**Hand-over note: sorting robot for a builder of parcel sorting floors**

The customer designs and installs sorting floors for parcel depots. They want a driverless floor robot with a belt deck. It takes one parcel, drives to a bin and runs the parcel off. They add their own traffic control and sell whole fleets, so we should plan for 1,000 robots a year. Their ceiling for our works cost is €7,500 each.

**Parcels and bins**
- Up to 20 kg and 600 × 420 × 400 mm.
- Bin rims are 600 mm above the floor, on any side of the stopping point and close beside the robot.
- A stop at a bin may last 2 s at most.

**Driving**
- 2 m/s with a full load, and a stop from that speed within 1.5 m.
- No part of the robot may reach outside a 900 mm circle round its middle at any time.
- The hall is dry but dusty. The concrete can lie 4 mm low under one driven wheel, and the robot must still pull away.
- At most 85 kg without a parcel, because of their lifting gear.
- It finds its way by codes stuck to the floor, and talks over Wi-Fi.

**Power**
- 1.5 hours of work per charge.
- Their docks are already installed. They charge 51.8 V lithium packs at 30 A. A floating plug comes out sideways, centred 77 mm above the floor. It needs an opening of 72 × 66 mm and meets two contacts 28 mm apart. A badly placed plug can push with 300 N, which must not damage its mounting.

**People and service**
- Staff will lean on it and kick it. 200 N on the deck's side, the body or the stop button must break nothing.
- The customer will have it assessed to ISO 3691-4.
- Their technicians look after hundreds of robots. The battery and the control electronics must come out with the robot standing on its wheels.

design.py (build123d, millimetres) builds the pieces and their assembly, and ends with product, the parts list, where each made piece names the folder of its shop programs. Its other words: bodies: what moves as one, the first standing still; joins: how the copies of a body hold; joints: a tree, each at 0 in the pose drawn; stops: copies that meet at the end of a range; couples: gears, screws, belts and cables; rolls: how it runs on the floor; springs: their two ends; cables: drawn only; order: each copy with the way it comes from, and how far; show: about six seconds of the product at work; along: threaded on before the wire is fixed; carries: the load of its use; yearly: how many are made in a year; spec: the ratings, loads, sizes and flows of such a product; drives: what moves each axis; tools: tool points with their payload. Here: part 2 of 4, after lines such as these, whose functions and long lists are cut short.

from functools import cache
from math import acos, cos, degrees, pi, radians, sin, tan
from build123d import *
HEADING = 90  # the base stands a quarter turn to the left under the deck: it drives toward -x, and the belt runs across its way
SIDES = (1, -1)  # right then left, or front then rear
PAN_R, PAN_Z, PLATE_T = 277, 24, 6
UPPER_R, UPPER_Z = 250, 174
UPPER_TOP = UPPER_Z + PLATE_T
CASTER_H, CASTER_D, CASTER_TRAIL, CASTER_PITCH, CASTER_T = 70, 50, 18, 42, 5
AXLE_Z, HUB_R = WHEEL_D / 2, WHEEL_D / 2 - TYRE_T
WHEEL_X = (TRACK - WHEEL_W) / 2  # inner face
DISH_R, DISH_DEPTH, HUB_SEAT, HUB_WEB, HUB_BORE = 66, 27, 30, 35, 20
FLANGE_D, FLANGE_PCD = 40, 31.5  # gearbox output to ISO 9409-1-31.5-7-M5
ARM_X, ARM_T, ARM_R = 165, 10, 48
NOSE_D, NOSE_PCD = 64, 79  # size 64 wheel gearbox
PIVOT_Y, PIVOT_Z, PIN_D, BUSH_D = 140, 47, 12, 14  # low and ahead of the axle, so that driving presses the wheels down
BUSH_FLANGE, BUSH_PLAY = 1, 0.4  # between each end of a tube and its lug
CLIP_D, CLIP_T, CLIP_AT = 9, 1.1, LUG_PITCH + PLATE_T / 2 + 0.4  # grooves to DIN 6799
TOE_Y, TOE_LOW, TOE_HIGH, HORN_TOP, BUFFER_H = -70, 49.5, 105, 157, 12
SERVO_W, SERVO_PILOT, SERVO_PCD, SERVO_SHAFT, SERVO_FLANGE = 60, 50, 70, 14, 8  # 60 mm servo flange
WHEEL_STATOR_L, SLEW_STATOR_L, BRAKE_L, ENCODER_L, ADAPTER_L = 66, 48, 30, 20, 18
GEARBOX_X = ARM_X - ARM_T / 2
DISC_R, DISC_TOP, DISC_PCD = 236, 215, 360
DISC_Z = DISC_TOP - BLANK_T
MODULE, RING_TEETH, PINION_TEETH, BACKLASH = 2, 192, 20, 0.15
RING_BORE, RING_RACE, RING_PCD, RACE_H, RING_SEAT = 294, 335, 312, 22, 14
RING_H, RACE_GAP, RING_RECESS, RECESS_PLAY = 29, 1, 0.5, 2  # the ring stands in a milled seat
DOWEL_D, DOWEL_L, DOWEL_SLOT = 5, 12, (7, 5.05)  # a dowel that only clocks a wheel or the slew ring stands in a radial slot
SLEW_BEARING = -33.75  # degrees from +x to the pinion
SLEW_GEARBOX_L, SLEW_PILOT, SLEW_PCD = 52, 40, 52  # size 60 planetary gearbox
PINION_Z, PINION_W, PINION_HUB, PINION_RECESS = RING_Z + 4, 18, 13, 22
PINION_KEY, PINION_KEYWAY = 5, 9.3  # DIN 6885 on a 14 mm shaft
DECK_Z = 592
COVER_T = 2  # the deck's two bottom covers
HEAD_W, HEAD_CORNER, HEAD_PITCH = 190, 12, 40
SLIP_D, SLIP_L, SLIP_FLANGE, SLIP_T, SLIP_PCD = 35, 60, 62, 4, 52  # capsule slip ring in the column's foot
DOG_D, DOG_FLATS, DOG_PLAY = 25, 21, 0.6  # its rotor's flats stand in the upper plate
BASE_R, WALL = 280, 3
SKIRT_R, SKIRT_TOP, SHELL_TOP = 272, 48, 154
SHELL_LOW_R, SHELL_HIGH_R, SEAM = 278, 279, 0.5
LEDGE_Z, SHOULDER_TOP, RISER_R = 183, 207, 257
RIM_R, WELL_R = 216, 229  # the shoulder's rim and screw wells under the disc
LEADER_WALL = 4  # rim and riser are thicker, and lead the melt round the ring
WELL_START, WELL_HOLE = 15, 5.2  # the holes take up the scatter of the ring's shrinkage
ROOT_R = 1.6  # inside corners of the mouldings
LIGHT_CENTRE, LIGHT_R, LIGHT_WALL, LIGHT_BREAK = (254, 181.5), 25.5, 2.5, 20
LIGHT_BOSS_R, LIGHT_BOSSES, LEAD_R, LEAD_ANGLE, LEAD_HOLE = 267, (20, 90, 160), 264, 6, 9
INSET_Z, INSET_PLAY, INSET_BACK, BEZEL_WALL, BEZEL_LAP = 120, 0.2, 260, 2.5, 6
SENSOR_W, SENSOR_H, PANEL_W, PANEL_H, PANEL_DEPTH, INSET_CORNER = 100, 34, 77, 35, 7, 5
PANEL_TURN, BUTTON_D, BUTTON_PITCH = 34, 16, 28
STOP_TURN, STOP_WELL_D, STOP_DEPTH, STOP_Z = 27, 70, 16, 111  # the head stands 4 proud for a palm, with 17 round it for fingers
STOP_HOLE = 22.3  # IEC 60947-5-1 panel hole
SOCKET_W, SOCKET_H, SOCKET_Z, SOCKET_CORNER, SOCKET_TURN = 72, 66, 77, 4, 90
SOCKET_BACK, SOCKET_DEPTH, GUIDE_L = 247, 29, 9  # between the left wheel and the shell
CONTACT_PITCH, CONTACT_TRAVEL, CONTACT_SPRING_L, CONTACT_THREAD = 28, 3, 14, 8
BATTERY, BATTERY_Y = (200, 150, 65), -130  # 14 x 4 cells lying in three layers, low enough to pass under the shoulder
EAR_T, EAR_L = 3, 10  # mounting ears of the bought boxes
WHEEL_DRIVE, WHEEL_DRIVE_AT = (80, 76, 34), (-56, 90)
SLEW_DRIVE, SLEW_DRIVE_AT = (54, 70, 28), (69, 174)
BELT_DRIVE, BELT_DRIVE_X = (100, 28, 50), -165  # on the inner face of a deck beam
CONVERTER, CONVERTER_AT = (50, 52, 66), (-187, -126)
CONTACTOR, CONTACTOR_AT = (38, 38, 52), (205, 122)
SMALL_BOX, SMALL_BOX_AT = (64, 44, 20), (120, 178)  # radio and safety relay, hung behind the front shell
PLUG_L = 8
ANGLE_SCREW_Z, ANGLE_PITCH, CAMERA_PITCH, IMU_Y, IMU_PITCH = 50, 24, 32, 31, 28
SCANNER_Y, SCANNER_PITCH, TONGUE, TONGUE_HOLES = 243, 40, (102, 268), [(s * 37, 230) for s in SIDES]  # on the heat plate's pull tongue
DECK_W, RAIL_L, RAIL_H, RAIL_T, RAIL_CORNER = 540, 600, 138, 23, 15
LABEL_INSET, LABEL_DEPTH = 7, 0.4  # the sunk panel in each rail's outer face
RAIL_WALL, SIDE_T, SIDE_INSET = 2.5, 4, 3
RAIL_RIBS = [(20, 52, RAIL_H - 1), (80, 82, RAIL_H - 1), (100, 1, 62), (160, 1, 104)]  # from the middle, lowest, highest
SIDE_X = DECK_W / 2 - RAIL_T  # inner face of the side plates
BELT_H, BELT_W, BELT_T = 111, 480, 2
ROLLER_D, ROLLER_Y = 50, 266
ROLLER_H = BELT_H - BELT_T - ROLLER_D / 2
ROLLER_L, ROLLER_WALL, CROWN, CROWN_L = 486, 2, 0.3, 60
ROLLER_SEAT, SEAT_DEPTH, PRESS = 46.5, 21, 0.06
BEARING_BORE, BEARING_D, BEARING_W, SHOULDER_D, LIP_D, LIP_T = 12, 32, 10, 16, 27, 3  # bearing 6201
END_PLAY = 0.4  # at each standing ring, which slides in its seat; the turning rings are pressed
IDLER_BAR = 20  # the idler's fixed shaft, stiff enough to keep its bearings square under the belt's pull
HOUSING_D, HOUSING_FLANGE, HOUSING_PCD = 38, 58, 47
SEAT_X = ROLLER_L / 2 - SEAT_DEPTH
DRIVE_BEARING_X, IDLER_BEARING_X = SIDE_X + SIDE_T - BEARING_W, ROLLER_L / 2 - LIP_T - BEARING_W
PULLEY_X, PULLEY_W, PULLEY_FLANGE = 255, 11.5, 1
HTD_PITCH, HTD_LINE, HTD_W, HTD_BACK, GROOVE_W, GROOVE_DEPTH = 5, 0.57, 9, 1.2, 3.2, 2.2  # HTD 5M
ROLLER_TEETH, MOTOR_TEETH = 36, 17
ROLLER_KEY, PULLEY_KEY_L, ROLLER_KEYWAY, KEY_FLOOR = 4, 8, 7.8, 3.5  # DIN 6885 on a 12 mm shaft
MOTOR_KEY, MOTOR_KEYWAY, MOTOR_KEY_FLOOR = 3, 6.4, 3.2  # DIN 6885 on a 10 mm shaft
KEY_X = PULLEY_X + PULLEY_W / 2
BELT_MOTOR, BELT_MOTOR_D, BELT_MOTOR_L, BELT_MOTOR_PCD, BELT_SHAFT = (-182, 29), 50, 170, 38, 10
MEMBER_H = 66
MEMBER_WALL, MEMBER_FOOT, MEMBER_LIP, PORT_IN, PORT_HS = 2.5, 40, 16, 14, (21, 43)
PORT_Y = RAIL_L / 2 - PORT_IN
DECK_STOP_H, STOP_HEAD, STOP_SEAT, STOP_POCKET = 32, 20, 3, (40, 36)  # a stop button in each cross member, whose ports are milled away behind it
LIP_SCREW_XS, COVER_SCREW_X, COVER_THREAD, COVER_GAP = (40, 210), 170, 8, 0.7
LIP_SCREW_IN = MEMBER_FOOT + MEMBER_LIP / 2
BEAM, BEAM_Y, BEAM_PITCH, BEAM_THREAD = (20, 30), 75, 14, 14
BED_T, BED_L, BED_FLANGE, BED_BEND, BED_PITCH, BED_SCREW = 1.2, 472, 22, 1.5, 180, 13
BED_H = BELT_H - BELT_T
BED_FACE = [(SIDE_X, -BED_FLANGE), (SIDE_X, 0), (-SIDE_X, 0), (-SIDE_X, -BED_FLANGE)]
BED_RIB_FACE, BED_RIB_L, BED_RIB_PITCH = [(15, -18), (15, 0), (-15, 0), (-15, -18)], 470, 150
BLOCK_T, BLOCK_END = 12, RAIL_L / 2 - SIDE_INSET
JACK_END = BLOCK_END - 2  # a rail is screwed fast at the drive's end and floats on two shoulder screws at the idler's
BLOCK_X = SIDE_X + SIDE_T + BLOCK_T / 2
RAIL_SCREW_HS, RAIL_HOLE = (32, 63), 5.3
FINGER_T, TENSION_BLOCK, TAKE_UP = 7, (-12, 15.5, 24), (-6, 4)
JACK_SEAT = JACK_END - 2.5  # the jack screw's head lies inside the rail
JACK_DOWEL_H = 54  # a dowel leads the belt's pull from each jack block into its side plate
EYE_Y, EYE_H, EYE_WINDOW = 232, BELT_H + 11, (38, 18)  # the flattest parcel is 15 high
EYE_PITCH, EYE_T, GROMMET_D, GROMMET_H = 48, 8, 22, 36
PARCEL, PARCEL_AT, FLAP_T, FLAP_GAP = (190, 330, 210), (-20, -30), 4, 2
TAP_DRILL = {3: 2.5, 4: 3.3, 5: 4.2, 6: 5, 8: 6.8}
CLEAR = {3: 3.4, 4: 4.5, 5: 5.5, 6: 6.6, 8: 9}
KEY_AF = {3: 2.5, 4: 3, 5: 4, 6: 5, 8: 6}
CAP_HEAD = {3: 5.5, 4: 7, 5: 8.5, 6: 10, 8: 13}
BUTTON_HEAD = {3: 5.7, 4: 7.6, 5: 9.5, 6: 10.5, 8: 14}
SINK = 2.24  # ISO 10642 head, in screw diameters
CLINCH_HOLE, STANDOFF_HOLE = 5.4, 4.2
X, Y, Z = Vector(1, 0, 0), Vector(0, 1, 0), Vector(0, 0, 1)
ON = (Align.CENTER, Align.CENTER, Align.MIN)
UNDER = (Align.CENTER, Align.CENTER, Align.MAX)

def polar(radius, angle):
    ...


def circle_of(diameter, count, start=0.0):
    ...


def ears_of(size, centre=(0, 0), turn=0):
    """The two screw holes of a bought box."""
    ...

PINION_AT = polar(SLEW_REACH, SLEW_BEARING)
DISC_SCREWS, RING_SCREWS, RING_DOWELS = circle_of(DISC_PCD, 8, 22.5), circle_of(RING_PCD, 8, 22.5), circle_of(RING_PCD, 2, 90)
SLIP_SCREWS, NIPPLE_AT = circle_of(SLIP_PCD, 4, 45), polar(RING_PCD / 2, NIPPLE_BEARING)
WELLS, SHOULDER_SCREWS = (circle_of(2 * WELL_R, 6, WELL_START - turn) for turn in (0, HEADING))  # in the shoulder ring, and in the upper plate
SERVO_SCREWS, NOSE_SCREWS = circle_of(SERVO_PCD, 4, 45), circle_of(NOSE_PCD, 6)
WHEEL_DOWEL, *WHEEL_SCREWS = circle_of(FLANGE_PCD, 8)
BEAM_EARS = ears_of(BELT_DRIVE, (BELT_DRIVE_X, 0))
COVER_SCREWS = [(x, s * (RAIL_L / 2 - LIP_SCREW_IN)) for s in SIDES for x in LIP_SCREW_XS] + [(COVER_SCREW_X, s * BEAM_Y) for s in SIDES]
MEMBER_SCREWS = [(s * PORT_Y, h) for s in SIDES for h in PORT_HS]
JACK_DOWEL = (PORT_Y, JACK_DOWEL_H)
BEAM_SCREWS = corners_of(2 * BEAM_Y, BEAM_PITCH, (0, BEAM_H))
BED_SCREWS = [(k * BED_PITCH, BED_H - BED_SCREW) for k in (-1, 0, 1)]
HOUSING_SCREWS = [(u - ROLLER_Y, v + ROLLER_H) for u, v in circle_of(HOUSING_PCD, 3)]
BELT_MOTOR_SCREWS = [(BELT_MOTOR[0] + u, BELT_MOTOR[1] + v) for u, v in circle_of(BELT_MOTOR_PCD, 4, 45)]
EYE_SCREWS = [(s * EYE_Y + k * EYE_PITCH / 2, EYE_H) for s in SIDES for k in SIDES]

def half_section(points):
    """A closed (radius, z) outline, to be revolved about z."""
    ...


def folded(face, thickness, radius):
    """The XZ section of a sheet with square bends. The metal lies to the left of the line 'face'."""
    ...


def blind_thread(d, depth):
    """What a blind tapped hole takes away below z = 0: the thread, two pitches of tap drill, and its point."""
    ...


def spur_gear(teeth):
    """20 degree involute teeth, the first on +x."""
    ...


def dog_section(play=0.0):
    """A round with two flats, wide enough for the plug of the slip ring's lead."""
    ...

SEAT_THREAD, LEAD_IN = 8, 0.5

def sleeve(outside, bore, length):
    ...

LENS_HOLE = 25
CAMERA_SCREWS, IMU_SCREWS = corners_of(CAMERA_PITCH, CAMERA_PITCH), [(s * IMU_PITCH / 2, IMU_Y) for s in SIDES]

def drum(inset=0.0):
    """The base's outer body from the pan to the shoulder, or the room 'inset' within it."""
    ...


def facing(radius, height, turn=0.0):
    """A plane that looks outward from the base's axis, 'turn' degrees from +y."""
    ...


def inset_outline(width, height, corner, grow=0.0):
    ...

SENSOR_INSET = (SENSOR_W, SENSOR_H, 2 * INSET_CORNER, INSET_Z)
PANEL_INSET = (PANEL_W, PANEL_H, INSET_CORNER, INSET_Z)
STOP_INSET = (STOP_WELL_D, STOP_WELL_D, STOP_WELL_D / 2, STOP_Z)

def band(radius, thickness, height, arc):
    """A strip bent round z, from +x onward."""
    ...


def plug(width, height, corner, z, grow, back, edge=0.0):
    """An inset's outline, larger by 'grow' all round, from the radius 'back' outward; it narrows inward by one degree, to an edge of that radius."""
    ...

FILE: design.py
def flanged_boss(width, height, corner, z):
    """What fills an opening flush, with a flange that is bonded to the inside of the shell."""
    with BuildPart() as boss:
        add(plug(width, height, corner, z, BEZEL_LAP, INSET_BACK))
        add(drum(WALL + 0.1), mode=Mode.INTERSECT)
        extrude(facing(SKIRT_R - 6, z) * inset_outline(width, height, corner), 20, taper=1)
        add(drum(), mode=Mode.INTERSECT)
        add(drum(WALL + BEZEL_WALL), mode=Mode.SUBTRACT)
    return boss.part


@cache
def make_sensor_window():
    with BuildPart() as hollow:
        with BuildSketch(facing(SKIRT_R - 6, INSET_Z)):
            RectangleRounded(SENSOR_W - 2 * BEZEL_WALL, SENSOR_H - 2 * BEZEL_WALL, 2 * INSET_CORNER - BEZEL_WALL)
        extrude(amount=20, taper=1)
        add(drum(BEZEL_WALL), mode=Mode.INTERSECT)
    with BuildPart() as window:
        add(flanged_boss(*SENSOR_INSET))
        add(hollow.part, mode=Mode.SUBTRACT)
    return window.part


def bezel(inset, depth, holes, hole_d, edges=(0, 0)):
    """A recess with a flat floor for panel buttons; edges: the radii round the floor, inside and outside."""
    floor = SHELL_HIGH_R - depth
    with BuildPart() as cup:
        add(flanged_boss(*inset))
        add(plug(*inset, -0.4, floor - BEZEL_WALL, edges[1]) & drum(WALL + 1))
        add(plug(*inset, -BEZEL_WALL, floor, edges[0]), mode=Mode.SUBTRACT)
        with Locations(facing(floor, inset[3])), Locations(holes):
            Hole(hole_d / 2)
    return cup.part


@cache
def make_control_bezel():
    return bezel(PANEL_INSET, PANEL_DEPTH, circle_of(BUTTON_PITCH, 2), BUTTON_D + 0.2)


@cache
def make_stop_well():
    with BuildPart() as well:
        add(bezel(STOP_INSET, STOP_DEPTH, [(0, 0)], STOP_HOLE, (ROOT_R, ROOT_R + BEZEL_WALL)))
        flange_back = well.faces().sort_by_distance((0, INSET_BACK + BEZEL_LAP + 4, STOP_Z + STOP_WELL_D / 2 + BEZEL_LAP - 1))[0]
        fillet(flange_back.inner_wires()[0].edges(), BEZEL_WALL / 2)
    return well.part


def light_body(radius):
    """The rounded shoulder that the light band and its two breaks share."""
    with BuildPart() as body:
        with Locations((0, 0, LIGHT_CENTRE[1])):
            Torus(LIGHT_CENTRE[0], radius, rotation=(0, 0, -90))
    return body.part


def break_block(width, radius, foot, root):
    """The part of the rounded shoulder at +x and -x, outside the radius 'root'."""
    with BuildPart() as block:
        with BuildSketch(Plane.YZ), Locations((0, foot)):
            Trapezoid(width, 30, 88.5, align=(Align.CENTER, Align.MIN))
        extrude(amount=BASE_R, both=True)
        add(light_body(radius), mode=Mode.INTERSECT)
        Hole(root, DISC_TOP)
    return block.part


SHOULDER_FOOT = SHELL_TOP + SEAM
SHOULDER_OUTSIDE = [(BASE_R, SHOULDER_FOOT), (BASE_R - 0.4, LEDGE_Z), (RISER_R, LEDGE_Z), (RISER_R - 0.3, SHOULDER_TOP), (RIM_R, SHOULDER_TOP)]
SHOULDER_WALLS = [(WALL, 0), (WALL, WALL), (LEADER_WALL, WALL), (LEADER_WALL, LEADER_WALL), (0, LEADER_WALL)]
SHOULDER_INSIDE = [(r - inward, z - down) for (r, z), (inward, down) in zip(SHOULDER_OUTSIDE, SHOULDER_WALLS)]
SHOULDER_ROUNDS = [(SHOULDER_INSIDE[1], ROOT_R), (SHOULDER_OUTSIDE[2], ROOT_R), (SHOULDER_INSIDE[2], ROOT_R + WALL), (SHOULDER_INSIDE[3], ROOT_R)]
LIGHT_BOSS_SPOTS = [polar(LIGHT_BOSS_R, a) for a in LIGHT_BOSSES]
LIGHT_SCREWS = [(s * x, s * y) for s in SIDES for x, y in LIGHT_BOSS_SPOTS]
LIGHT_LEADS = [polar(LEAD_R, 180 - s * LEAD_ANGLE) for s in SIDES]
GATE_POCKET = (9, 12, 0.7)
WELL_BORE = (4.6, 5)  # radii at floor and mouth


@cache
def make_shoulder_ring():
    fin = [(264, LEDGE_Z - 1), (265, SHELL_TOP - 4), (274.7, SHELL_TOP - 4), (275.8, SHELL_TOP + 1), (278, SHELL_TOP + 1), (278, LEDGE_Z - 1)]
    with BuildPart() as fin_blade:  # backs the top edge of the shells
        extrude(half_section(fin), 2, both=True)
        with BuildSketch(Plane.YZ):
            Polygon((-0.6, SHELL_TOP - 6), (0.6, SHELL_TOP - 6), (1, LEDGE_Z), (-1, LEDGE_Z), align=None)
        extrude(amount=BASE_R, mode=Mode.INTERSECT)
    with BuildPart() as ring:
        with BuildSketch(Plane.XZ) as section:
            Polygon(*SHOULDER_OUTSIDE, *SHOULDER_INSIDE[::-1], align=None)
            for corner, radius in SHOULDER_ROUNDS:
                fillet(section.vertices().sort_by_distance(corner)[0], radius)
        revolve(axis=Axis.Z)
        add(break_block(LIGHT_BREAK, LIGHT_R, LEDGE_Z - 1, RISER_R - 1))
        add(break_block(LIGHT_BREAK - 2 * WALL, LIGHT_R - WALL, LEDGE_Z - WALL - 1, RISER_R - LEADER_WALL - 1), mode=Mode.SUBTRACT)
        with PolarLocations(0, 24, 7.5):
            add(fin_blade.part)
        with Locations((0, 0, UPPER_TOP)), Locations(WELLS):
            Cone(WELL_BORE[0] + 2.4, WELL_BORE[1] + 2.4, SHOULDER_TOP - UPPER_TOP - 1, align=ON)
            with Locations((0, 0, WALL)):
                Cone(*WELL_BORE, SHOULDER_TOP - UPPER_TOP - WALL, align=ON, mode=Mode.SUBTRACT)
        with BuildSketch(Plane.XY.offset(LEDGE_Z)), PolarLocations(BASE_R, 2, 90):  # room for the diffusers' gate scars
            RectangleRounded(*GATE_POCKET[:2], 2)
        extrude(amount=-GATE_POCKET[2], taper=10, mode=Mode.SUBTRACT)
        for spots, d in ((WELLS, WELL_HOLE), (LIGHT_SCREWS, CLEAR[3]), (LIGHT_LEADS, LEAD_HOLE)):
            with Locations((0, 0, LEDGE_Z)), Locations(spots):
                Hole(d / 2, WALL)
    return ring.part


@cache
def make_diffuser():
    with BuildPart() as bosses:
        with Locations((0, 0, LEDGE_Z)), Locations(LIGHT_BOSS_SPOTS):
            Cone(3, 3.4, LIGHT_R, align=ON)
        add(light_body(LIGHT_R - 1), mode=Mode.INTERSECT)
    with BuildPart() as diffuser:
        with BuildSketch(Plane.XZ):
            with Locations(LIGHT_CENTRE):
                Circle(LIGHT_R)
                Circle(LIGHT_R - LIGHT_WALL, mode=Mode.SUBTRACT)
            with Locations((RISER_R + 0.1, LEDGE_Z)):
                Rectangle(LIGHT_R, LIGHT_R, align=Align.MIN, mode=Mode.INTERSECT)
        revolve(axis=Axis.Z, revolution_arc=180)
        split(bisect_by=Plane((0, LIGHT_BREAK / 2 + 0.3, LEDGE_Z), z_dir=(0, 1, -0.02)))
        add(bosses.part)
        with Locations((0, 0, LEDGE_Z)), Locations(LIGHT_BOSS_SPOTS):
            Hole(2.4 / 2, 9)
    return diffuser.part


# ---------------------------------------------------------------- deck
RAIL_SCREW_Z = BLOCK_X - SIDE_X
RAIL_HOLES = [(h, RAIL_SCREW_Z) for h in (*RAIL_SCREW_HS, ROLLER_H)]  # two screws, and the way for the jack screw's key


@cache
def make_rail():
    """A shallow cover over a side plate, open at z = 0. Its ends are alike, so one moulding serves both sides."""
    with BuildPart() as cover:
        with BuildSketch(), Locations((0, RAIL_H / 2)):
            RectangleRounded(RAIL_L, RAIL_H, RAIL_CORNER)
        extrude(amount=RAIL_T, taper=1)
        fillet(cover.faces().sort_by(Axis.Z)[-1].edges(), 3)
        with BuildSketch(Plane.XY.offset(RAIL_T)), Locations((0, RAIL_H / 2)):
            RectangleRounded(RAIL_L - 2 * LABEL_INSET, RAIL_H - 2 * LABEL_INSET, RAIL_CORNER - LABEL_INSET)
        extrude(amount=-LABEL_DEPTH, taper=10, mode=Mode.SUBTRACT)
        with BuildSketch(), Locations((0, RAIL_H / 2)):
            RectangleRounded(RAIL_L - 2 * RAIL_WALL, RAIL_H - 2 * RAIL_WALL, RAIL_CORNER - RAIL_WALL)
        extrude(amount=RAIL_T - RAIL_WALL, taper=1, mode=Mode.SUBTRACT)
        fillet(cover.edges(Select.LAST).group_by(Axis.Z)[-1], RAIL_WALL / 2)
        with BuildSketch(Plane.XY.offset(RAIL_T - RAIL_WALL)):  # ribs that pass a push on to the side plate
            for x, low, high in RAIL_RIBS:
                with Locations([(s * x, (low + high) / 2) for s in SIDES]):
                    Rectangle(1.5, high - low)
        extrude(amount=SIDE_T + 0.3 + RAIL_WALL - RAIL_T, taper=0.6)
        with Locations([Plane.YZ.offset(s * RAIL_L / 2) for s in SIDES]), Locations(RAIL_HOLES):
            Cylinder(RAIL_HOLE / 2, 4 * RAIL_WALL, mode=Mode.SUBTRACT)
    return cover.part


@cache
def make_side_plate():
    with BuildPart() as plate:
        with BuildSketch():
            with Locations(((JACK_END - BLOCK_END) / 2, RAIL_H / 2)):
                RectangleRounded(JACK_END + BLOCK_END, RAIL_H - 2 * SIDE_INSET, RAIL_CORNER - SIDE_INSET)
            with Locations([(s * EYE_Y, EYE_H) for s in SIDES]):
                RectangleRounded(*EYE_WINDOW, 2, mode=Mode.SUBTRACT)
            with Locations((ROLLER_Y + sum(TAKE_UP) / 2, ROLLER_H)):  # take-up slot
                SlotCenterToCenter(TAKE_UP[1] - TAKE_UP[0], CLEAR[6], mode=Mode.SUBTRACT)
            for spots, width in (([BELT_MOTOR], 20.4), (BELT_MOTOR_SCREWS, CLEAR[4])):  # slots to tension the toothed belt
                with Locations(spots):
                    SlotCenterToCenter(3, width, mode=Mode.SUBTRACT)
        extrude(amount=SIDE_T)
        for spots, d in (([(-ROLLER_Y, ROLLER_H)], HOUSING_D + 0.2), (HOUSING_SCREWS + EYE_SCREWS, 3), (MEMBER_SCREWS, CLEAR[6]),
                         (BEAM_SCREWS, CLEAR[5]), (BED_SCREWS, CLEAR[4]), ([(0, GROMMET_H)], GROMMET_D), ([JACK_DOWEL], DOWEL_D)):
            with Locations(spots):
                Hole(d / 2)
    return plate.part


LIP_H = 6  # the lip that the deck covers are screwed to


def member_section():
    """The cross member's extrusion, in y (inward from its face) and z, with two open screw ports; its top lip closes the belt's nip to under 5 mm."""
    w, lip = MEMBER_WALL, MEMBER_FOOT + MEMBER_LIP
    with BuildSketch(Plane.YZ) as section:
        Polygon((0, 0), (MEMBER_FOOT, 0), (MEMBER_FOOT, COVER_T), (lip, COVER_T), (lip, COVER_T + LIP_H),
                (MEMBER_FOOT - 4, COVER_T + LIP_H), (MEMBER_FOOT - 4, w), (w, w), (w, MEMBER_H - w), (8, MEMBER_H - w),
                (8, MEMBER_H), (0, MEMBER_H), align=None)
        for corner, radius in (((0, 0), RAIL_CORNER), ((w, w), RAIL_CORNER - w), ((0, MEMBER_H), 2)):
            fillet(section.vertices().sort_by_distance(corner)[0], radius)
        with Locations([(PORT_IN, h) for h in PORT_HS]):
            Rectangle(PORT_IN - 1, 3, align=(Align.MAX, Align.CENTER))
            Circle(6)
            Circle(TAP_DRILL[6] / 2, mode=Mode.SUBTRACT)
            Rectangle(7, 2.4, align=(Align.MIN, Align.CENTER), mode=Mode.SUBTRACT)
    return section.sketch


PORT_THREAD = 16


@cache
def make_cross_member():
    with BuildPart() as member:
        extrude(member_section(), SIDE_X, both=True)
        for s in SIDES:
            with Locations(Plane.YZ.offset(s * SIDE_X)), Locations([(PORT_IN, h) for h in PORT_HS]):
                Hole(6 / 2, PORT_THREAD)
        with Locations((0, STOP_SEAT, DECK_STOP_H)):  # the ports' stubs are left 0.5 high, as a flat seat for the nut
            Box(STOP_POCKET[0], PORT_IN + 8, STOP_POCKET[1], align=(Align.CENTER, Align.MIN, Align.CENTER), mode=Mode.SUBTRACT)
        with Locations(Plane.XZ), Locations([(0, DECK_STOP_H)]):
            Hole(STOP_HOLE / 2)
        with Locations([(s * x, LIP_SCREW_IN) for s in SIDES for x in LIP_SCREW_XS]):
            Hole(4 / 2)
    return member.part


@cache
def make_deck_beam():
    with BuildPart() as beam:
        Box(2 * SIDE_X, *BEAM)
        with GridLocations(HEAD_PITCH, 0, 3, 1):
            Hole(8 / 2)
        with Locations([Plane((s * SIDE_X, 0, k * BEAM_PITCH / 2), z_dir=s * X) for s in SIDES for k in SIDES]):
            add(blind_thread(5, BEAM_THREAD), mode=Mode.SUBTRACT)
        with Locations([Plane((s * COVER_SCREW_X, 0, -BEAM[1] / 2), z_dir=-Z) for s in SIDES]):
            add(blind_thread(4, COVER_THREAD), mode=Mode.SUBTRACT)
        with Locations(Plane.XZ), Locations(BEAM_EARS):
            Hole(4 / 2)
    return beam.part


@cache
def make_deck_cover():  # notched round the head plate, so that it comes off with the deck in place
    with BuildPart() as cover:
        with BuildSketch():
            with Locations((SIDE_X / 2, 0)):
                RectangleRounded(SIDE_X - 2 * COVER_GAP, RAIL_L - 2 * (MEMBER_FOOT + COVER_GAP), 2)
            RectangleRounded(HEAD_W + 2, HEAD_W + 2, HEAD_CORNER + 1, mode=Mode.SUBTRACT)
        extrude(amount=COVER_T)
        with Locations(COVER_SCREWS):
            Hole(CLEAR[4] / 2)
    return cover.part


@cache
def make_slider_bed():
    with BuildPart() as bed:
        extrude(folded(BED_FACE, BED_T, BED_BEND), BED_L / 2, both=True)
        with Locations(Plane.YZ), Locations([(y, h - BED_H) for y, h in BED_SCREWS]):
            Hole(CLINCH_HOLE / 2)
    return bed.part


@cache
def make_bed_rib():
    with BuildPart() as rib:
        extrude(folded(BED_RIB_FACE, BED_T, BED_BEND), BED_RIB_L / 2, both=True)
    return rib.part


TUBE_CROWN = [(ROLLER_D / 2 - CROWN, 0), (ROLLER_D / 2, -CROWN_L)]  # from each end inward
TUBE_SEAT = [(ROLLER_SEAT / 2 + 0.3, 0), (ROLLER_SEAT / 2, -0.8), (ROLLER_SEAT / 2, -SEAT_DEPTH), (ROLLER_D / 2 - ROLLER_WALL, -SEAT_DEPTH)]


@cache
def make_roller_tube():  # tapered ends keep the belt in the middle
    end = [(r, z + ROLLER_L / 2) for r, z in TUBE_CROWN[::-1] + TUBE_SEAT]
    with BuildPart() as tube:
        revolve(half_section(end + [(r, -z) for r, z in end[::-1]]), Axis.Z)
    return tube.part


PLUG_R, JOURNAL_L = (ROLLER_SEAT + PRESS) / 2, PULLEY_X + PULLEY_W - SEAT_X
JOURNAL_STEP = DRIVE_BEARING_X - SEAT_X
TIGHT_R, SLIDING_R = (BEARING_BORE + 0.01) / 2, (BEARING_BORE - 0.012) / 2  # m5 and g6
JOURNAL_OUTSIDE = [(SLIDING_R - LEAD_IN, JOURNAL_L), (SLIDING_R, JOURNAL_L - LEAD_IN), (SLIDING_R, JOURNAL_STEP + BEARING_W + 1),
                   (TIGHT_R, JOURNAL_STEP + BEARING_W), (TIGHT_R, JOURNAL_STEP),
                   (SHOULDER_D / 2, JOURNAL_STEP), (SHOULDER_D / 2, JOURNAL_STEP - 3), (PLUG_R, JOURNAL_STEP - 3)]
PLUG_LEAD = [(PLUG_R - 0.3, 0), (PLUG_R, 1)]


@cache
def make_roller_journal():
    with BuildPart() as journal:
        revolve(half_section([(0, 0), *PLUG_LEAD, *JOURNAL_OUTSIDE[::-1], (0, JOURNAL_L)]), Axis.Z)
        with BuildSketch(Plane.YZ.offset(KEY_FLOOR)), Locations((0, KEY_X - SEAT_X)):
            SlotOverall(PULLEY_KEY_L, ROLLER_KEY, rotation=90)
        extrude(amount=ROLLER_KEY, mode=Mode.SUBTRACT)
    return journal.part


def bearing_seat(fit, depth, length):
    """The bore for a 6201, from its mouth at z = 0 to the far side of the lip."""
    seat = (BEARING_D + fit) / 2
    return [(seat + LEAD_IN, 0), (seat, LEAD_IN), (seat, depth), (LIP_D / 2, depth), (LIP_D / 2, length)]


CAP_SEAT = bearing_seat(-0.02, SEAT_DEPTH - LIP_T, SEAT_DEPTH)  # N7


@cache
def make_idler_cap():
    with BuildPart() as cap:
        revolve(half_section([*PLUG_LEAD, (PLUG_R, SEAT_DEPTH), *CAP_SEAT[::-1]]), Axis.Z)
    return cap.part


HOUSING_L = BEARING_W + 1
HOUSING_SEAT = bearing_seat(0.02, HOUSING_L + END_PLAY, HOUSING_L + LIP_T)  # G7
HOUSING_OUTSIDE = [(HOUSING_D / 2 - LEAD_IN, 0), (HOUSING_D / 2, LEAD_IN), (HOUSING_D / 2, HOUSING_L), (HOUSING_FLANGE / 2, HOUSING_L),
                   (HOUSING_FLANGE / 2, HOUSING_L + LIP_T)]


@cache
def make_bearing_housing():
    with BuildPart() as housing:
        revolve(half_section(HOUSING_OUTSIDE + HOUSING_SEAT[::-1]), Axis.Z)
        with Locations((0, 0, HOUSING_L + LIP_T)), PolarLocations(HOUSING_PCD / 2, 3):
            CounterSinkHole(CLEAR[3] / 2, SINK * 3 / 2, counter_sink_angle=90)
    return housing.part


SHAFT_STEP = IDLER_BEARING_X - END_PLAY
SHAFT_END = [(SLIDING_R - LEAD_IN, SIDE_X), (SLIDING_R, SIDE_X - LEAD_IN), (SLIDING_R, SHAFT_STEP), (SHOULDER_D / 2, SHAFT_STEP),
             (IDLER_BAR / 2, SHAFT_STEP - (IDLER_BAR - SHOULDER_D) / 2)]  # the chamfer clears the bearing's seal


@cache
def make_idler_shaft():
    with BuildPart() as shaft:
        revolve(half_section([(0, -SIDE_X), *[(r, -z) for r, z in SHAFT_END], *SHAFT_END[::-1], (0, SIDE_X)]), Axis.Z)
        with Locations([Plane((0, 0, s * SIDE_X), z_dir=s * Z) for s in SIDES]):
            add(blind_thread(6, PORT_THREAD), mode=Mode.SUBTRACT)
    return shaft.part


def pulley_radius(teeth):
    return round(teeth * HTD_PITCH / (2 * pi) - HTD_LINE, 2)


FLANGE_RISE, GRUB_THREAD = 1.9, 14


def pulley(teeth, bore):
    """An HTD 5M pulley with one flange, at z = 0, and a groove on +x."""
    radius = pulley_radius(teeth)
    with BuildPart() as wheel:
        with BuildSketch():
            Circle(radius)
            with PolarLocations(radius, teeth):
                SlotOverall(2 * GROOVE_DEPTH, GROOVE_W, mode=Mode.SUBTRACT)
        extrude(amount=PULLEY_W)
        Cylinder(radius + FLANGE_RISE, PULLEY_FLANGE, align=ON)
        Hole(bore / 2)
    return wheel.part


@cache
def make_roller_pulley():
    with BuildPart() as wheel:
        add(pulley(ROLLER_TEETH, BEARING_BORE))
        Box(ROLLER_KEYWAY, ROLLER_KEY, PULLEY_W, align=(Align.MIN, Align.CENTER, Align.MIN), mode=Mode.SUBTRACT)
        for start, d in ((0, 3), (GRUB_THREAD, GROOVE_W)):  # set screw over the key
            with Locations(Plane((start, 0, PULLEY_W / 2), z_dir=X)):
                Cylinder(d / 2, 30, align=ON, mode=Mode.SUBTRACT)
    return wheel.part


@cache
def make_motor_pulley():
    with BuildPart() as wheel:
        add(pulley(MOTOR_TEETH, BELT_SHAFT))
        Box(MOTOR_KEYWAY, MOTOR_KEY, PULLEY_W, align=(Align.MIN, Align.CENTER, Align.MIN), mode=Mode.SUBTRACT)
        with Locations(Plane((0, 0, PULLEY_W / 2), z_dir=X)):  # set screw over the key
            Cylinder(3 / 2, 30, align=ON, mode=Mode.SUBTRACT)
    return wheel.part


BLOCK_HALF, JACK_FACE, RAIL_THREAD = BLOCK_END - PORT_Y, JACK_END - PORT_Y, 12
BLOCK_LOW, BLOCK_HIGH, BLOCK_TOP, PULLEY_ROOM = PORT_HS[0] - 8, PORT_HS[1] + 8, RAIL_SCREW_HS[1] + 5, 32


def end_block(outline, face, thread):
    """Sits on the cross member's screws and takes the rail's two end screws."""
    with BuildPart() as block:
        extrude(outline, BLOCK_T)
        with Locations([(0, h) for h in PORT_HS]):
            Hole(CLEAR[6] / 2)
        with Locations(Plane.YZ.offset(face)):
            with Locations((RAIL_SCREW_HS[0], BLOCK_T / 2)):
                add(blind_thread(thread, RAIL_THREAD), mode=Mode.SUBTRACT)
            with Locations((RAIL_SCREW_HS[1], BLOCK_T / 2)):
                Hole(thread / 2)
    return block.part


@cache
def make_end_block():
    with BuildSketch() as blank:
        with Locations((0, BLOCK_LOW)):
            Rectangle(2 * BLOCK_HALF, BLOCK_TOP - BLOCK_LOW, align=(Align.CENTER, Align.MIN))
        with Locations((ROLLER_Y - PORT_Y, ROLLER_H)):
            Circle(PULLEY_ROOM, mode=Mode.SUBTRACT)
        fillet(blank.vertices(), 1.5)
    return end_block(blank.sketch, BLOCK_HALF, 4)


@cache
def make_jack_block():  # its finger bears the jack screw
    seat, top = JACK_SEAT - PORT_Y, ROLLER_H + 10
    back = seat - FINGER_T
    with BuildSketch() as blank:
        Polygon((-BLOCK_HALF, BLOCK_LOW), (JACK_FACE, BLOCK_LOW), (JACK_FACE, BLOCK_TOP), (seat, ROLLER_H - 8), (seat, top), (back, top),
                (back, BLOCK_TOP + 2), (-BLOCK_HALF, BLOCK_HIGH), align=None)
        fillet(blank.vertices(), 2)
    with BuildPart() as block:
        add(end_block(blank.sketch, JACK_FACE, 4))
        with Locations(Plane.YZ), Locations((ROLLER_H, BLOCK_T / 2)):
            Hole(CLEAR[6] / 2)
        with Locations((0, JACK_DOWEL_H)):
            Hole(DOWEL_D / 2)
    return block.part


@cache
def make_tension_block():
    back, front, height = TENSION_BLOCK
    with BuildPart() as block:
        with BuildSketch(), Locations(((back + front) / 2, 0)):
            RectangleRounded(front - back, height, 2)
        extrude(amount=BLOCK_T)
        Hole(CLEAR[6] / 2)
        with Locations(Plane((0, 0, BLOCK_T / 2), z_dir=X)):
            Hole(6 / 2)
    return block.part


# ---------------------------------------------------------------- bought: drives and running gear, all
def servo_square():
    with BuildSketch() as square:
        Rectangle(SERVO_W, SERVO_W)
        Circle(40, mode=Mode.INTERSECT)
    return square.sketch


def servo_can(length, bore):
    """A length of the servo's body below z = 0, fluted at the corners for the flange screws."""
    with BuildPart() as can:
        with BuildSketch():
            Rectangle(SERVO_W, SERVO_W)
            with GridLocations(SERVO_W, SERVO_W, 2, 2):
                RectangleRounded(21, 21, 5, mode=Mode.SUBTRACT)
            Circle(bore / 2, mode=Mode.SUBTRACT)
        extrude(amount=-length)
    return can.part


@cache
def keyed_plug():
    """A socket with its latched plug, along z."""
    with BuildPart() as pair:
        Box(14, 12, 3, align=ON)
        Box(11, 9, PLUG_L, align=ON)
        with Locations((0, 5, 0)):
            Box(3, 2, PLUG_L - 1, align=ON)
    return pair.part


POWER_LEAD, ENCODER_LEAD = Plane((0, SERVO_W / 2, -40), z_dir=Y), Plane((0, SERVO_W / 2, -ENCODER_L / 2), z_dir=Y)
SHAFT_OUT, SERVO_KEY_L = 25, 16
SERVO_KEY_SEAT = Plane((SERVO_SHAFT / 2 - 3, 0, SHAFT_OUT - 10), x_dir=Z, z_dir=X)


@cache
def make_key(width, length):
    with BuildPart() as key:
        with BuildSketch():
            SlotOverall(length, width)
        extrude(amount=width)
    return key.part

@cache
def make_servo_stator(length):
    with BuildPart() as stator:
        add(servo_can(length, SERVO_SHAFT))
        extrude(servo_square(), -SERVO_FLANGE)
        Cylinder(SERVO_PILOT / 2, 3, align=ON)
        chamfer(stator.edges().sort_by(Axis.Z)[-1], LEAD_IN)
        Hole(SERVO_SHAFT / 2 + 0.03)
        with Locations((0, 0, -SERVO_FLANGE)):
            Cylinder(15.5, length - 2 * SERVO_FLANGE, align=UNDER, mode=Mode.SUBTRACT)
        with Locations(SERVO_SCREWS):
            Hole(CLEAR[5] / 2)
        with Locations(POWER_LEAD):
            add(keyed_plug())
    return stator.part


@cache
def make_servo_rotor(length):
    with BuildPart() as rotor:
        with Locations((0, 0, SHAFT_OUT)):
            Cylinder(SERVO_SHAFT / 2, SHAFT_OUT + length + BRAKE_L + 8, align=UNDER)
        chamfer(rotor.edges().sort_by(Axis.Z)[-1], LEAD_IN)
        with Locations((0, 0, -length / 2)):
            Cylinder(15, length - 2 * SERVO_FLANGE - 0.2)
        with Locations(SERVO_KEY_SEAT):
            add(make_key(PINION_KEY, SERVO_KEY_L), mode=Mode.SUBTRACT)
    return rotor.part


@cache
def make_servo_brake():
    return servo_can(BRAKE_L, SERVO_SHAFT + 0.4)


@cache
def make_servo_encoder():
    with BuildPart() as encoder:
        add(servo_can(ENCODER_L, SERVO_SHAFT + 0.4))
        with Locations((0, 0, -ENCODER_L)):
            Cylinder(SERVO_SHAFT, ENCODER_L / 2, align=ON)
        with Locations(ENCODER_LEAD):
            add(keyed_plug())
    return encoder.part


SUN_D, SUN_WHEEL_R, NOSE_L, OUTPUT_AT, ADAPTER_THREAD = 24, 3, 45, WHEEL_X + HUB_SEAT - GEARBOX_X, 10


def motor_socket():
    """What a gearbox's input side leaves free above z = 0: the servo's pilot and four M5."""
    with BuildPart() as room:
        Cylinder(SERVO_PILOT / 2 + 0.01, 3.5, align=ON)
        with Locations(SERVO_SCREWS):
            Cylinder(5 / 2, ADAPTER_THREAD, align=ON)
    return room.part


@cache
def make_wheel_gearbox():
    with BuildPart() as housing:
        Cylinder(NOSE_D / 2, NOSE_L, align=ON)
        chamfer(housing.edges().sort_by(Axis.Z)[-1], 1)
        Cylinder(ARM_R - 2, PLATE_T, align=UNDER)
        extrude(servo_square(), -ADAPTER_L)
        with Locations((0, 0, NOSE_L)):
            CounterBoreHole(SUN_D / 2 + 0.05, FLANGE_D / 2 + 0.03, 15)
        with Locations((0, 0, 20)):  # the planet carrier's room
            Cylinder(26, 14, align=ON, mode=Mode.SUBTRACT)
        with Locations((0, 0, -ADAPTER_L)):
            add(motor_socket(), mode=Mode.SUBTRACT)
        with Locations(NOSE_SCREWS):
            Hole(5 / 2)
    return housing.part


@cache
def make_wheel_output():
    with BuildPart() as output:
        with Locations((0, 0, 20.1)):
            Cylinder(25.5, 13.8, align=ON)
            Cylinder(FLANGE_D / 2, OUTPUT_AT - 20.1, align=ON)
            Hole(SUN_WHEEL_R + 0.1, 9)
        chamfer(output.edges().sort_by(Axis.Z)[-1], 1)
        with Locations((0, 0, OUTPUT_AT)):
            with Locations(WHEEL_SCREWS):
                Hole(5 / 2, 9)
            with Locations(WHEEL_DOWEL):
                Hole(DOWEL_D / 2, 7)
    return output.part


@cache
def make_gearbox_sun(length):
    """The sun wheel with its keyed hub, from the servo's face."""
    with BuildPart() as sun:
        with Locations((0, 0, 4)):
            Cylinder(SUN_D / 2, length - 4, align=ON)
            Cylinder(SUN_WHEEL_R, length + 5, align=ON)
        Hole(SERVO_SHAFT / 2 + 0.01, SHAFT_OUT)
        Box(PINION_KEYWAY, PINION_KEY, SHAFT_OUT, align=(Align.MIN, Align.CENTER, Align.MIN), mode=Mode.SUBTRACT)
    return sun.part


@cache
def make_slew_gearbox():
    with BuildPart() as housing:
        Cylinder(SERVO_W / 2 + 0.5, SLEW_GEARBOX_L - ADAPTER_L, align=UNDER)
        Cylinder(SLEW_PILOT / 2, 3, align=ON)
        chamfer(housing.edges().sort_by(Axis.Z)[-1], LEAD_IN)
        extrude(Pos(0, 0, -SLEW_GEARBOX_L) * servo_square(), ADAPTER_L)
        Hole(8.53)
        with Locations((0, 0, -SLEW_GEARBOX_L)):
            add(motor_socket(), mode=Mode.SUBTRACT)
            Hole(SUN_D / 2 + 0.05, 36)
        with Locations((0, 0, -12)):  # the planet carrier's room
            Cylinder(20, 12, align=UNDER, mode=Mode.SUBTRACT)
        with PolarLocations(SLEW_PCD / 2, 4, 45):
            Hole(5 / 2, 8)
    return housing.part


PINION_SEAT = PINION_Z - UPPER_Z
SLEW_SHAFT_TOP, PINION_KEY_L = PINION_SEAT + PINION_HUB - 0.5, 10
PINION_KEY_SEAT = Plane((SERVO_SHAFT / 2 - 3, 0, PINION_SEAT + 6), x_dir=Z, z_dir=X)


@cache
def make_slew_output():
    with BuildPart() as output:
        revolve(half_section([(0, -23.9), (19.5, -23.9), (19.5, -12.1), (8.5, -12.1), (8.5, PINION_SEAT), (SERVO_SHAFT / 2, PINION_SEAT),
                              (SERVO_SHAFT / 2, SLEW_SHAFT_TOP), (0, SLEW_SHAFT_TOP)]), Axis.Z)
        with Locations((0, 0, SLEW_SHAFT_TOP)):
            Hole(5 / 2, 12)
        with Locations((0, 0, -23.9)):
            Hole(SUN_WHEEL_R + 0.1, 9)
        with Locations(PINION_KEY_SEAT):
            add(make_key(PINION_KEY, PINION_KEY_L), mode=Mode.SUBTRACT)
    return output.part


NIPPLE_THREAD = 5.5


@cache
def make_inner_race():
    with BuildPart() as race:
        add(sleeve(RING_RACE - RACE_GAP, RING_BORE, RACE_H))
        with Locations((0, 0, RING_H / 2)):  # the row of balls
            Torus(RING_RACE / 2, 4)
        with Locations((0, 0, RACE_H)), Locations(RING_SCREWS):
            CounterBoreHole(CLEAR[6] / 2, 5.5, RACE_H - RING_SEAT)
        with Locations(RING_DOWELS):
            Hole(DOWEL_D / 2, 8)
        with Locations(NIPPLE_AT):
            Hole(6 / 2, NIPPLE_THREAD + 2)
    return race.part


@cache
def make_grease_nipple():
    with BuildPart() as nipple:
        revolve(half_section([(0, -NIPPLE_THREAD), (3, -NIPPLE_THREAD), (3, 3), (2.2, 6), (3.25, 8), (2, 10.5), (0, 10.5)]), Axis.Z)
        with BuildSketch():
            RegularPolygon(7 / 2, 6, major_radius=False)
        extrude(amount=3)
    return nipple.part


SLIP_DRUM = (30, SLIP_L - 10)


@cache
def make_slip_ring_housing():
    with BuildPart() as housing:
        Cylinder(SLIP_D / 2, SLIP_L, align=ON)
        chamfer(housing.edges().sort_by(Axis.Z)[-1], 1)
        Cylinder(SLIP_FLANGE / 2, SLIP_T, align=UNDER)
        Cylinder(SLIP_DRUM[0] / 2 + 0.5, SLIP_DRUM[1] + 0.2, align=ON, mode=Mode.SUBTRACT)
        Hole(DOG_D / 2 + 0.03, SLIP_T)
        with Locations(SLIP_SCREWS):
            Hole(CLEAR[4] / 2)
    return housing.part


DOG_L = DISC_Z - UPPER_Z + 2


@cache
def make_slip_ring_rotor():
    with BuildPart() as rotor:
        extrude(dog_section(), -DOG_L)
        chamfer(rotor.faces().sort_by(Axis.Z)[0].edges(), 1)
        Cylinder(DOG_D / 2, DOG_L)
        with Locations((0, 0, 0.1)):
            Cylinder(SLIP_DRUM[0] / 2, SLIP_DRUM[1], align=ON)
    return rotor.part


@cache
def make_outer_race():
    with BuildPart() as race:
        with Locations((0, 0, RING_H - RACE_H)):
            Cylinder(DISC_PCD / 2 + 8, RACE_H, align=ON)
        extrude(Pos(0, 0, RING_H - RACE_H) * spur_gear(RING_TEETH), 15, Z)
        Hole((RING_RACE + RACE_GAP) / 2)
        with Locations((0, 0, RING_H / 2)):
            Torus(RING_RACE / 2, 4.1, mode=Mode.SUBTRACT)
        with Locations((0, 0, RING_H)), Locations(DISC_SCREWS):
            Hole(6 / 2, 13)
    return race.part


@cache
def make_caster_plate():
    with BuildPart() as plate:
        with BuildSketch():
            RectangleRounded(56, 56, 6)
        extrude(amount=-CASTER_T)
        revolve(half_section([(0, 0), (19, 0), (19, -8), (6, -8), (6, -14.1), (9, -14.1), (9, -16), (0, -16)]), Axis.Z)
        with GridLocations(CASTER_PITCH, CASTER_PITCH, 2, 2):
            Hole(CLEAR[5] / 2)
    return plate.part


CASTER_AXLE = (0, -CASTER_TRAIL, CASTER_D / 2 - CASTER_H)


@cache
def make_caster_fork():
    _, y, z = CASTER_AXLE
    with BuildPart() as fork:
        with BuildSketch(Plane.YZ) as cheek:
            Polygon((-14, -10), (y - 9, z - 8), (y + 8, z - 8), (14, -10), align=None)
            fillet(cheek.vertices().group_by(Axis.Y)[0], 6)
        extrude(amount=13, both=True)
        Box(20.4, 2 * CASTER_H, 2 * CASTER_H, mode=Mode.SUBTRACT)
        with Locations((0, 0, -14)):
            add(sleeve(40, 12.1, 6))
        with Locations(CASTER_AXLE):
            Cylinder(4, 28, rotation=(0, 90, 0))
    return fork.part


@cache
def make_caster_wheel():
    with BuildPart() as wheel:
        Cylinder(CASTER_D / 2, 20)
        fillet(wheel.edges().filter_by(GeomType.CIRCLE), 3)
        Hole(4.05)
    return wheel.part


@cache
def make_bush():
    with BuildPart() as bush:
        Cylinder((BUSH_D + PRESS) / 2, 11, align=UNDER)
        Cylinder(10, BUSH_FLANGE, align=ON)
        Hole(PIN_D / 2 + 0.01)
    return bush.part


@cache
def make_buffer():
    with BuildPart() as buffer:
        Cylinder(7.5, BUFFER_H, align=ON)
        fillet(buffer.edges().sort_by(Axis.Z)[-1], 3)
        Cylinder(5 / 2, 5, align=UNDER)
    return buffer.part


MOTOR_KEY_SEAT = Plane((MOTOR_KEY_FLOOR, 0, KEY_X - SIDE_X), x_dir=Z, z_dir=X)
BELT_MOTOR_LEAD = Plane((0, 0, -BELT_MOTOR_L - ENCODER_L), z_dir=-Z)


@cache
def make_belt_stator():
    with BuildPart() as stator:
        Cylinder(BELT_MOTOR_D / 2, BELT_MOTOR_L, align=UNDER)
        Cylinder(BELT_MOTOR_D / 2 - 3, BELT_MOTOR_L + ENCODER_L, align=UNDER)
        Cylinder(10, 2, align=ON)
        Hole(BELT_SHAFT / 2 + 0.03, BELT_MOTOR_L)
        with Locations((0, 0, -BELT_MOTOR_L / 2)):
            Cylinder(13.5, BELT_MOTOR_L - 30, mode=Mode.SUBTRACT)
        with PolarLocations(BELT_MOTOR_PCD / 2, 4, 45):
            Hole(4 / 2, 8)
        with Locations(BELT_MOTOR_LEAD):
            add(keyed_plug())
    return stator.part


@cache
def make_belt_rotor():
    reach = PULLEY_X + PULLEY_W - SIDE_X
    with BuildPart() as rotor:
        with Locations((0, 0, reach)):
            Cylinder(BELT_SHAFT / 2, reach + BELT_MOTOR_L - 2, align=UNDER)
        chamfer(rotor.edges().sort_by(Axis.Z)[-1], 0.4)
        with Locations((0, 0, -BELT_MOTOR_L / 2)):
            Cylinder(13, BELT_MOTOR_L - 30.2)
        with Locations(MOTOR_KEY_SEAT):
            add(make_key(MOTOR_KEY, PULLEY_KEY_L), mode=Mode.SUBTRACT)
    return rotor.part


def loop_round(first, first_r, second, second_r):
    """The face that a taut loop encloses round two wheels."""
    run = Vector(second) - Vector(first)
    aside = degrees(acos((first_r - second_r) / run.length))
    normals = [run.normalized().rotate(Axis.Z, s * aside) for s in SIDES]
    with BuildSketch() as face:
        Polygon(*[Vector(first) + n * first_r for n in normals], *[Vector(second) + n * second_r for n in normals[::-1]], align=None)
        for centre, radius in ((first, first_r), (second, second_r)):
            with Locations(centre):
                Circle(radius)
    return face.sketch


@cache
def make_toothed_belt():
    large, small = pulley_radius(ROLLER_TEETH), pulley_radius(MOTOR_TEETH)
    with BuildPart() as belt:
        for back, mode in ((HTD_BACK, Mode.ADD), (0, Mode.SUBTRACT)):
            extrude(loop_round((-ROLLER_Y, ROLLER_H), large + back, BELT_MOTOR, small + back), HTD_W / 2, both=True, mode=mode)
    return belt.part


@cache
def make_conveyor_belt():
    with BuildPart() as belt:
        with BuildSketch(Plane.YZ):
            SlotCenterToCenter(2 * ROLLER_Y, ROLLER_D + 2 * BELT_T)
            SlotCenterToCenter(2 * ROLLER_Y, ROLLER_D, mode=Mode.SUBTRACT)
        extrude(amount=BELT_W / 2, both=True)
    return belt.part


INNER_RING_D = 18.4


def make_bearing_inner():
    return sleeve(INNER_RING_D, BEARING_BORE, BEARING_W)


def make_bearing_outer():
    return sleeve(BEARING_D, INNER_RING_D + 0.1, BEARING_W)


# ---------------------------------------------------------------- bought: electrics but for buttons and light beams
def on_top(size, **spots):
    return {name: Plane((x, y, size[2])) for name, (x, y) in spots.items()}


def on_side(size, side, height, **spots):
    return {name: Plane((x, side * size[1] / 2, height), x_dir=X, z_dir=side * Y) for name, x in spots.items()}


CAMERA, IMU, SCANNER = (42, 42, 36), (IMU_PITCH - EAR_L, 16, 12), (50, 50, 35)
PLUGS = {
    "Wheel drive": on_top(WHEEL_DRIVE, motor1=(-6, -24), motor2=(-28, -24), encoder1=(-6, 0), encoder2=(-28, 0), supply=(24, -12),
                          bus=(-18, 26), stop=(3, 26), onward=(24, 26)),
    "Slew drive": on_top(SLEW_DRIVE, supply=(-12, -22), stop=(-12, 0), bus=(-12, 22), motor=(12, -14), encoder=(12, 18)),
    "Belt drive": on_top(BELT_DRIVE, eyes1=(36, 0), supply=(12, 0), motor=(-12, 0), eyes2=(-36, 0)),
    "Converter": on_top(CONVERTER, supply=(-14, -12), output=(-14, 12)),
    "Drive contactor": on_top(CONTACTOR, board=(-10, 9), coil=(10, 9)),
    "Charge contactor": on_top(CONTACTOR, board=(-10, -9), coil=(10, -9), dock=(-10, 9)),
    "Radio": on_side(SMALL_BOX, 1, 12, antenna1=-20, antenna2=0, data=20),
    "Safety relay": on_side(SMALL_BOX, 1, 12, scanner=-20, status=0, button=20) | on_side(SMALL_BOX, -1, 12, slew=-20, contactor=0, wheels=20),
    "Battery": on_side(BATTERY, -1, 40, data=40, output=62, switch=84),
    "Floor camera": on_top(CAMERA, data=(-10, 8)),
    "Inertial unit": on_top(IMU, data=(0, 0)),
    "Laser scanner": on_top(SCANNER, field=(-18, -18), data=(18, -18)),
    "Wheel stator": {"power": POWER_LEAD}, "Slew stator": {"power": POWER_LEAD}, "Belt stator": {"power": BELT_MOTOR_LEAD},
    "Wheel encoder": {"data": ENCODER_LEAD}, "Slew encoder": {"data": ENCODER_LEAD},
}


@cache
def make_box(name, size, screw=4):
    """A closed unit with two mounting ears and its keyed plugs."""
    with BuildPart() as box:
        Box(*size, align=ON)
        fillet(box.edges().filter_by(Axis.Z), 2)
        with BuildSketch():
            RectangleRounded(size[0] + 2 * EAR_L, 12, 3)
        extrude(amount=EAR_T)
        with Locations(ears_of(size)):
            Hole(CLEAR[screw] / 2)
        with Locations(*PLUGS[name].values()):
            add(keyed_plug())
    return box.part


@cache
def make_battery():
    with BuildPart() as battery:
        Box(*BATTERY, align=ON)
        fillet(battery.edges(), 4)
        with Locations(*PLUGS["Battery"].values()):
            add(keyed_plug())
    return battery.part


@cache
def make_floor_camera():
    with BuildPart() as camera:
        Box(*CAMERA, align=ON)
        fillet(camera.edges().filter_by(Axis.Z), 3)
        Cylinder(LENS_HOLE / 2 - 0.1, 18, align=UNDER)  # lens and ring light
        with Locations(CAMERA_SCREWS):
            Hole(3 / 2, 7)
        with Locations(*PLUGS["Floor camera"].values()):
            add(keyed_plug())
    return camera.part


@cache
def make_laser_scanner():
    with BuildPart() as scanner:
        Box(*SCANNER, align=ON)
        with Locations((0, 4, SCANNER[2])):
            Cone(18, 16, 33, align=ON)
        with GridLocations(SCANNER_PITCH, SCANNER_PITCH, 2, 2):
            Hole(3 / 2, 6)
        with Locations(*PLUGS["Laser scanner"].values()):
            add(keyed_plug())
    return scanner.part


SWITCH_L, BUTTON_L, STOP_L, EYE_L = 40, 22, 34, EYE_PITCH + 8


@cache
def make_slew_switch():
    with BuildPart() as switch:
        Cylinder(8 / 2, SWITCH_L, align=UNDER)
    return switch.part


@cache
def make_grommet(hole, panel):
    with BuildPart() as grommet:
        Cylinder(hole / 2, panel)
        with Locations([(0, 0, s * (panel + 1.5) / 2) for s in SIDES]):
            Cylinder(hole / 2 + 1, 1.5)
        Hole(hole / 2 - 2.5)
    return grommet.part


@cache
def make_cable_saddle():
    with BuildPart() as saddle:
        with BuildSketch(Plane.XZ), Locations((0, 13.5)):
            RectangleRounded(26, 25, 4)
            offset(amount=-2, mode=Mode.SUBTRACT)
        extrude(amount=2.5, both=True)
        Box(26, 20, 2, align=ON)
    return saddle.part


@cache
def make_button():
    with BuildPart() as button:
        Cylinder(BUTTON_D / 2, BUTTON_L, align=UNDER)
        Cone(9.5, 8.5, 2, align=ON)
        Cylinder(6, 3.5, align=ON)
    return button.part


@cache
def make_stop_button():
    with BuildPart() as button:
        revolve(half_section([(0, -STOP_L), (11, -STOP_L), (11, 0), (14, 0), (14, 4), (9, 4), (9, 10), (15, 10), (15, 20), (0, 20)]), Axis.Z)
        fillet(button.edges().sort_by(Axis.Z)[-1], 5)
    return button.part


@cache
def make_ring_lug():
    with BuildPart() as lug:
        with BuildSketch():
            Circle(5)
            Rectangle(5, 12, align=(Align.CENTER, Align.MIN))
            Circle(5.3 / 2, mode=Mode.SUBTRACT)
        extrude(amount=-1)
        with Locations((0, 16, -3)):
            Cylinder(3.5, 10, rotation=(90, 0, 0))
    return lug.part


@cache
def make_photo_eye():
    with BuildPart() as eye:
        Box(EYE_L, 10, EYE_T, align=ON)
        with BuildSketch(Plane.XY.offset(EYE_T)):
            RectangleRounded(EYE_WINDOW[0] - 0.6, EYE_WINDOW[1] - 0.6, 2)
        extrude(amount=-EYE_T - SIDE_T)
        with GridLocations(EYE_PITCH, 0, 2, 1):
            Hole(3.2 / 2)
    return eye.part


LED_Z, LED_H = LEDGE_Z + 5, 10


@cache
def make_led_strip():
    return band(RISER_R - 0.05, 2, LED_H, 180 - 2 * LEAD_ANGLE + 2)


ANTENNA_R = SHELL_HIGH_R - WALL - 1.35


@cache
def make_antenna():
    return band(ANTENNA_R, 1, 14, 12)


@cache
def make_parcel():
    with BuildPart() as parcel:
        Box(*PARCEL, align=ON)
        fillet(parcel.edges(), 3)
        with Locations((0, 0, PARCEL[2])):  # the seam between the two top flaps, and their open ends
            Box(FLAP_GAP, PARCEL[1], FLAP_T, align=UNDER, mode=Mode.SUBTRACT)
            with Locations([(0, s * PARCEL[1] / 2, -FLAP_T) for s in SIDES]):
                Box(PARCEL[0] - 2 * FLAP_T, 4 * FLAP_T, FLAP_GAP, align=UNDER, mode=Mode.SUBTRACT)
    return parcel.part


# ---------------------------------------------------------------- bought: fasteners
@cache
def make_screw(standard, d, length):
    with BuildPart() as screw:
        Cylinder(d / 2, length, align=UNDER)
        chamfer(screw.edges().sort_by(Axis.Z)[0], 0.1 * d)
        if standard == "ISO4762":
            Cylinder(CAP_HEAD[d] / 2, d, align=ON)
        elif standard == "ISO10642":
            Cone(d / 2, SINK * d / 2, (SINK - 1) * d / 2, align=UNDER)
        elif standard == "TAPPING":
            Cylinder(0.95 * d, 0.83 * d, align=ON)
            fillet(screw.edges().sort_by(Axis.Z)[-1], 1)
        elif standard == "ISO7380":
            Cylinder(BUTTON_HEAD[d] / 2, 0.55 * d, align=ON)
            fillet(screw.edges().sort_by(Axis.Z)[-1], 0.42 * d)
        with BuildSketch(screw.faces().sort_by(Axis.Z)[-1]):
            RegularPolygon((KEY_AF[d] if standard == "ISO4762" else 0.6 * d) / 2, 6, major_radius=False)
        extrude(amount=-0.4 * d, mode=Mode.SUBTRACT)
    return screw.part


@cache
def make_nut(d, flats, height):
    with BuildPart() as nut:
        with BuildSketch():
            RegularPolygon(flats / 2, 6, major_radius=False)
        extrude(amount=height)
        Hole(d / 2)
    return nut.part


@cache
def make_lock_nut(d, flats, hexagon, height):
    with BuildPart() as nut:
        add(make_nut(d, flats, hexagon))
        add(sleeve(flats - 0.5, d, height))
    return nut.part


THUMB_L = 8


@cache
def make_thumb_screw():
    with BuildPart() as screw:
        revolve(half_section([(0, -THUMB_L), (2, -THUMB_L), (2.5, 0.5 - THUMB_L), (2.5, 0), (5, 0), (5, 7.5), (10, 7.5), (10, 11.5), (0, 11.5)]), Axis.Z)
    return screw.part


GUIDE_SHOULDER, GUIDE_THREAD = 6, 7


@cache
def make_guide_screw():
    with BuildPart() as screw:
        revolve(half_section([(0, -GUIDE_THREAD), (1.6, -GUIDE_THREAD), (2, 0.4 - GUIDE_THREAD), (2, 0), (2.5, 0), (2.5, GUIDE_SHOULDER), (0, GUIDE_SHOULDER)]), Axis.Z)
        with Locations((0, 0, GUIDE_SHOULDER)):
            Cylinder(4.5, 2, align=ON)
        with BuildSketch(screw.faces().sort_by(Axis.Z)[-1]):
            RegularPolygon(2.5 / 2, 6, major_radius=False)
        extrude(amount=-1.8, mode=Mode.SUBTRACT)
    return screw.part


@cache
def make_dowel(d, length):
    with BuildPart() as dowel:
        Cylinder(d / 2, length, align=ON)
        chamfer(dowel.edges().filter_by(GeomType.CIRCLE), 0.4)
    return dowel.part


@cache
def make_clinch_nut():
    with BuildPart() as nut:
        Cylinder(7.9 / 2, 2, align=ON)
        Cylinder(CLINCH_HOLE / 2, 0.9, align=UNDER)
        Hole(4 / 2)
    return nut.part


@cache
def make_clip():
    with BuildPart() as clip:
        add(sleeve(18.5, CLIP_D, CLIP_T))
        Box(10, 0.85 * CLIP_D, 3 * CLIP_T, align=(Align.MIN, Align.CENTER, Align.CENTER), mode=Mode.SUBTRACT)
    return clip.part


# ---------------------------------------------------------------- places
def at(origin, z=Z, x=None):
    return Plane(origin, x_dir=x or (Y if abs(z.X) > 0.9 else X), z_dir=z).location


def level(spots, z, way=Z):
    """Upright (or inverted) places at a height."""
    return [at((x, y, z), way) for x, y in spots]


def axle(x, spots=((0, 0),), inward=False):
    """Places on both wheel units, x from the middle, with z outward."""
    return [at((s * x, 0, AXLE_Z), s * X, s * Y) * Pos(u, v) * Rot(180 * inward, 0, 0) for s in SIDES for u, v in spots]


def flank(x, spots, sides=SIDES, inward=False):
    """Places on the deck's sides, x from the middle, with z outward; spots are (y, height in the deck)."""
    return [at((s * x, y, DECK_Z + h), (-s if inward else s) * X) for s in sides for y, h in spots]


def upright(middle, thickness, y, z):
    """A flat piece on each side, both the same way round."""
    return [at((s * middle - thickness / 2, y, z), X) for s in SIDES]


def inset_at(radius, z, turn, across=0.0):
    return facing(radius, z, turn).location * Pos(across, 0)


def headed(spot):
    """A point or direction of the base's frame, in the product's."""
    return Vector(spot).rotate(Axis.Z, HEADING)


BASE, ACROSS, AHEAD = Rot(0, 0, HEADING), headed(X), headed(Y)
DRIVE_AXIS, IDLER_AXIS = [(-ROLLER_Y, ROLLER_H)], [(ROLLER_Y, ROLLER_H)]
OUTER_X, RIGHT = SIDE_X + SIDE_T, (1,)
SLEW_UNIT = Pos(*PINION_AT, UPPER_Z)
SLEW_MOTOR = SLEW_UNIT * Pos(0, 0, -SLEW_GEARBOX_L) * Rot(0, 0, 180)
SLEW_SHAFT = SLEW_UNIT * Rot(0, 0, SLEW_BEARING + 180 / PINION_TEETH)  # a gap faces the ring's tooth
SOCKET = inset_at(SOCKET_BACK, SOCKET_Z, SOCKET_TURN)
CONTACTS = [SOCKET * Pos(s * CONTACT_PITCH / 2, 0, -GUIDE_L) for s in SIDES]
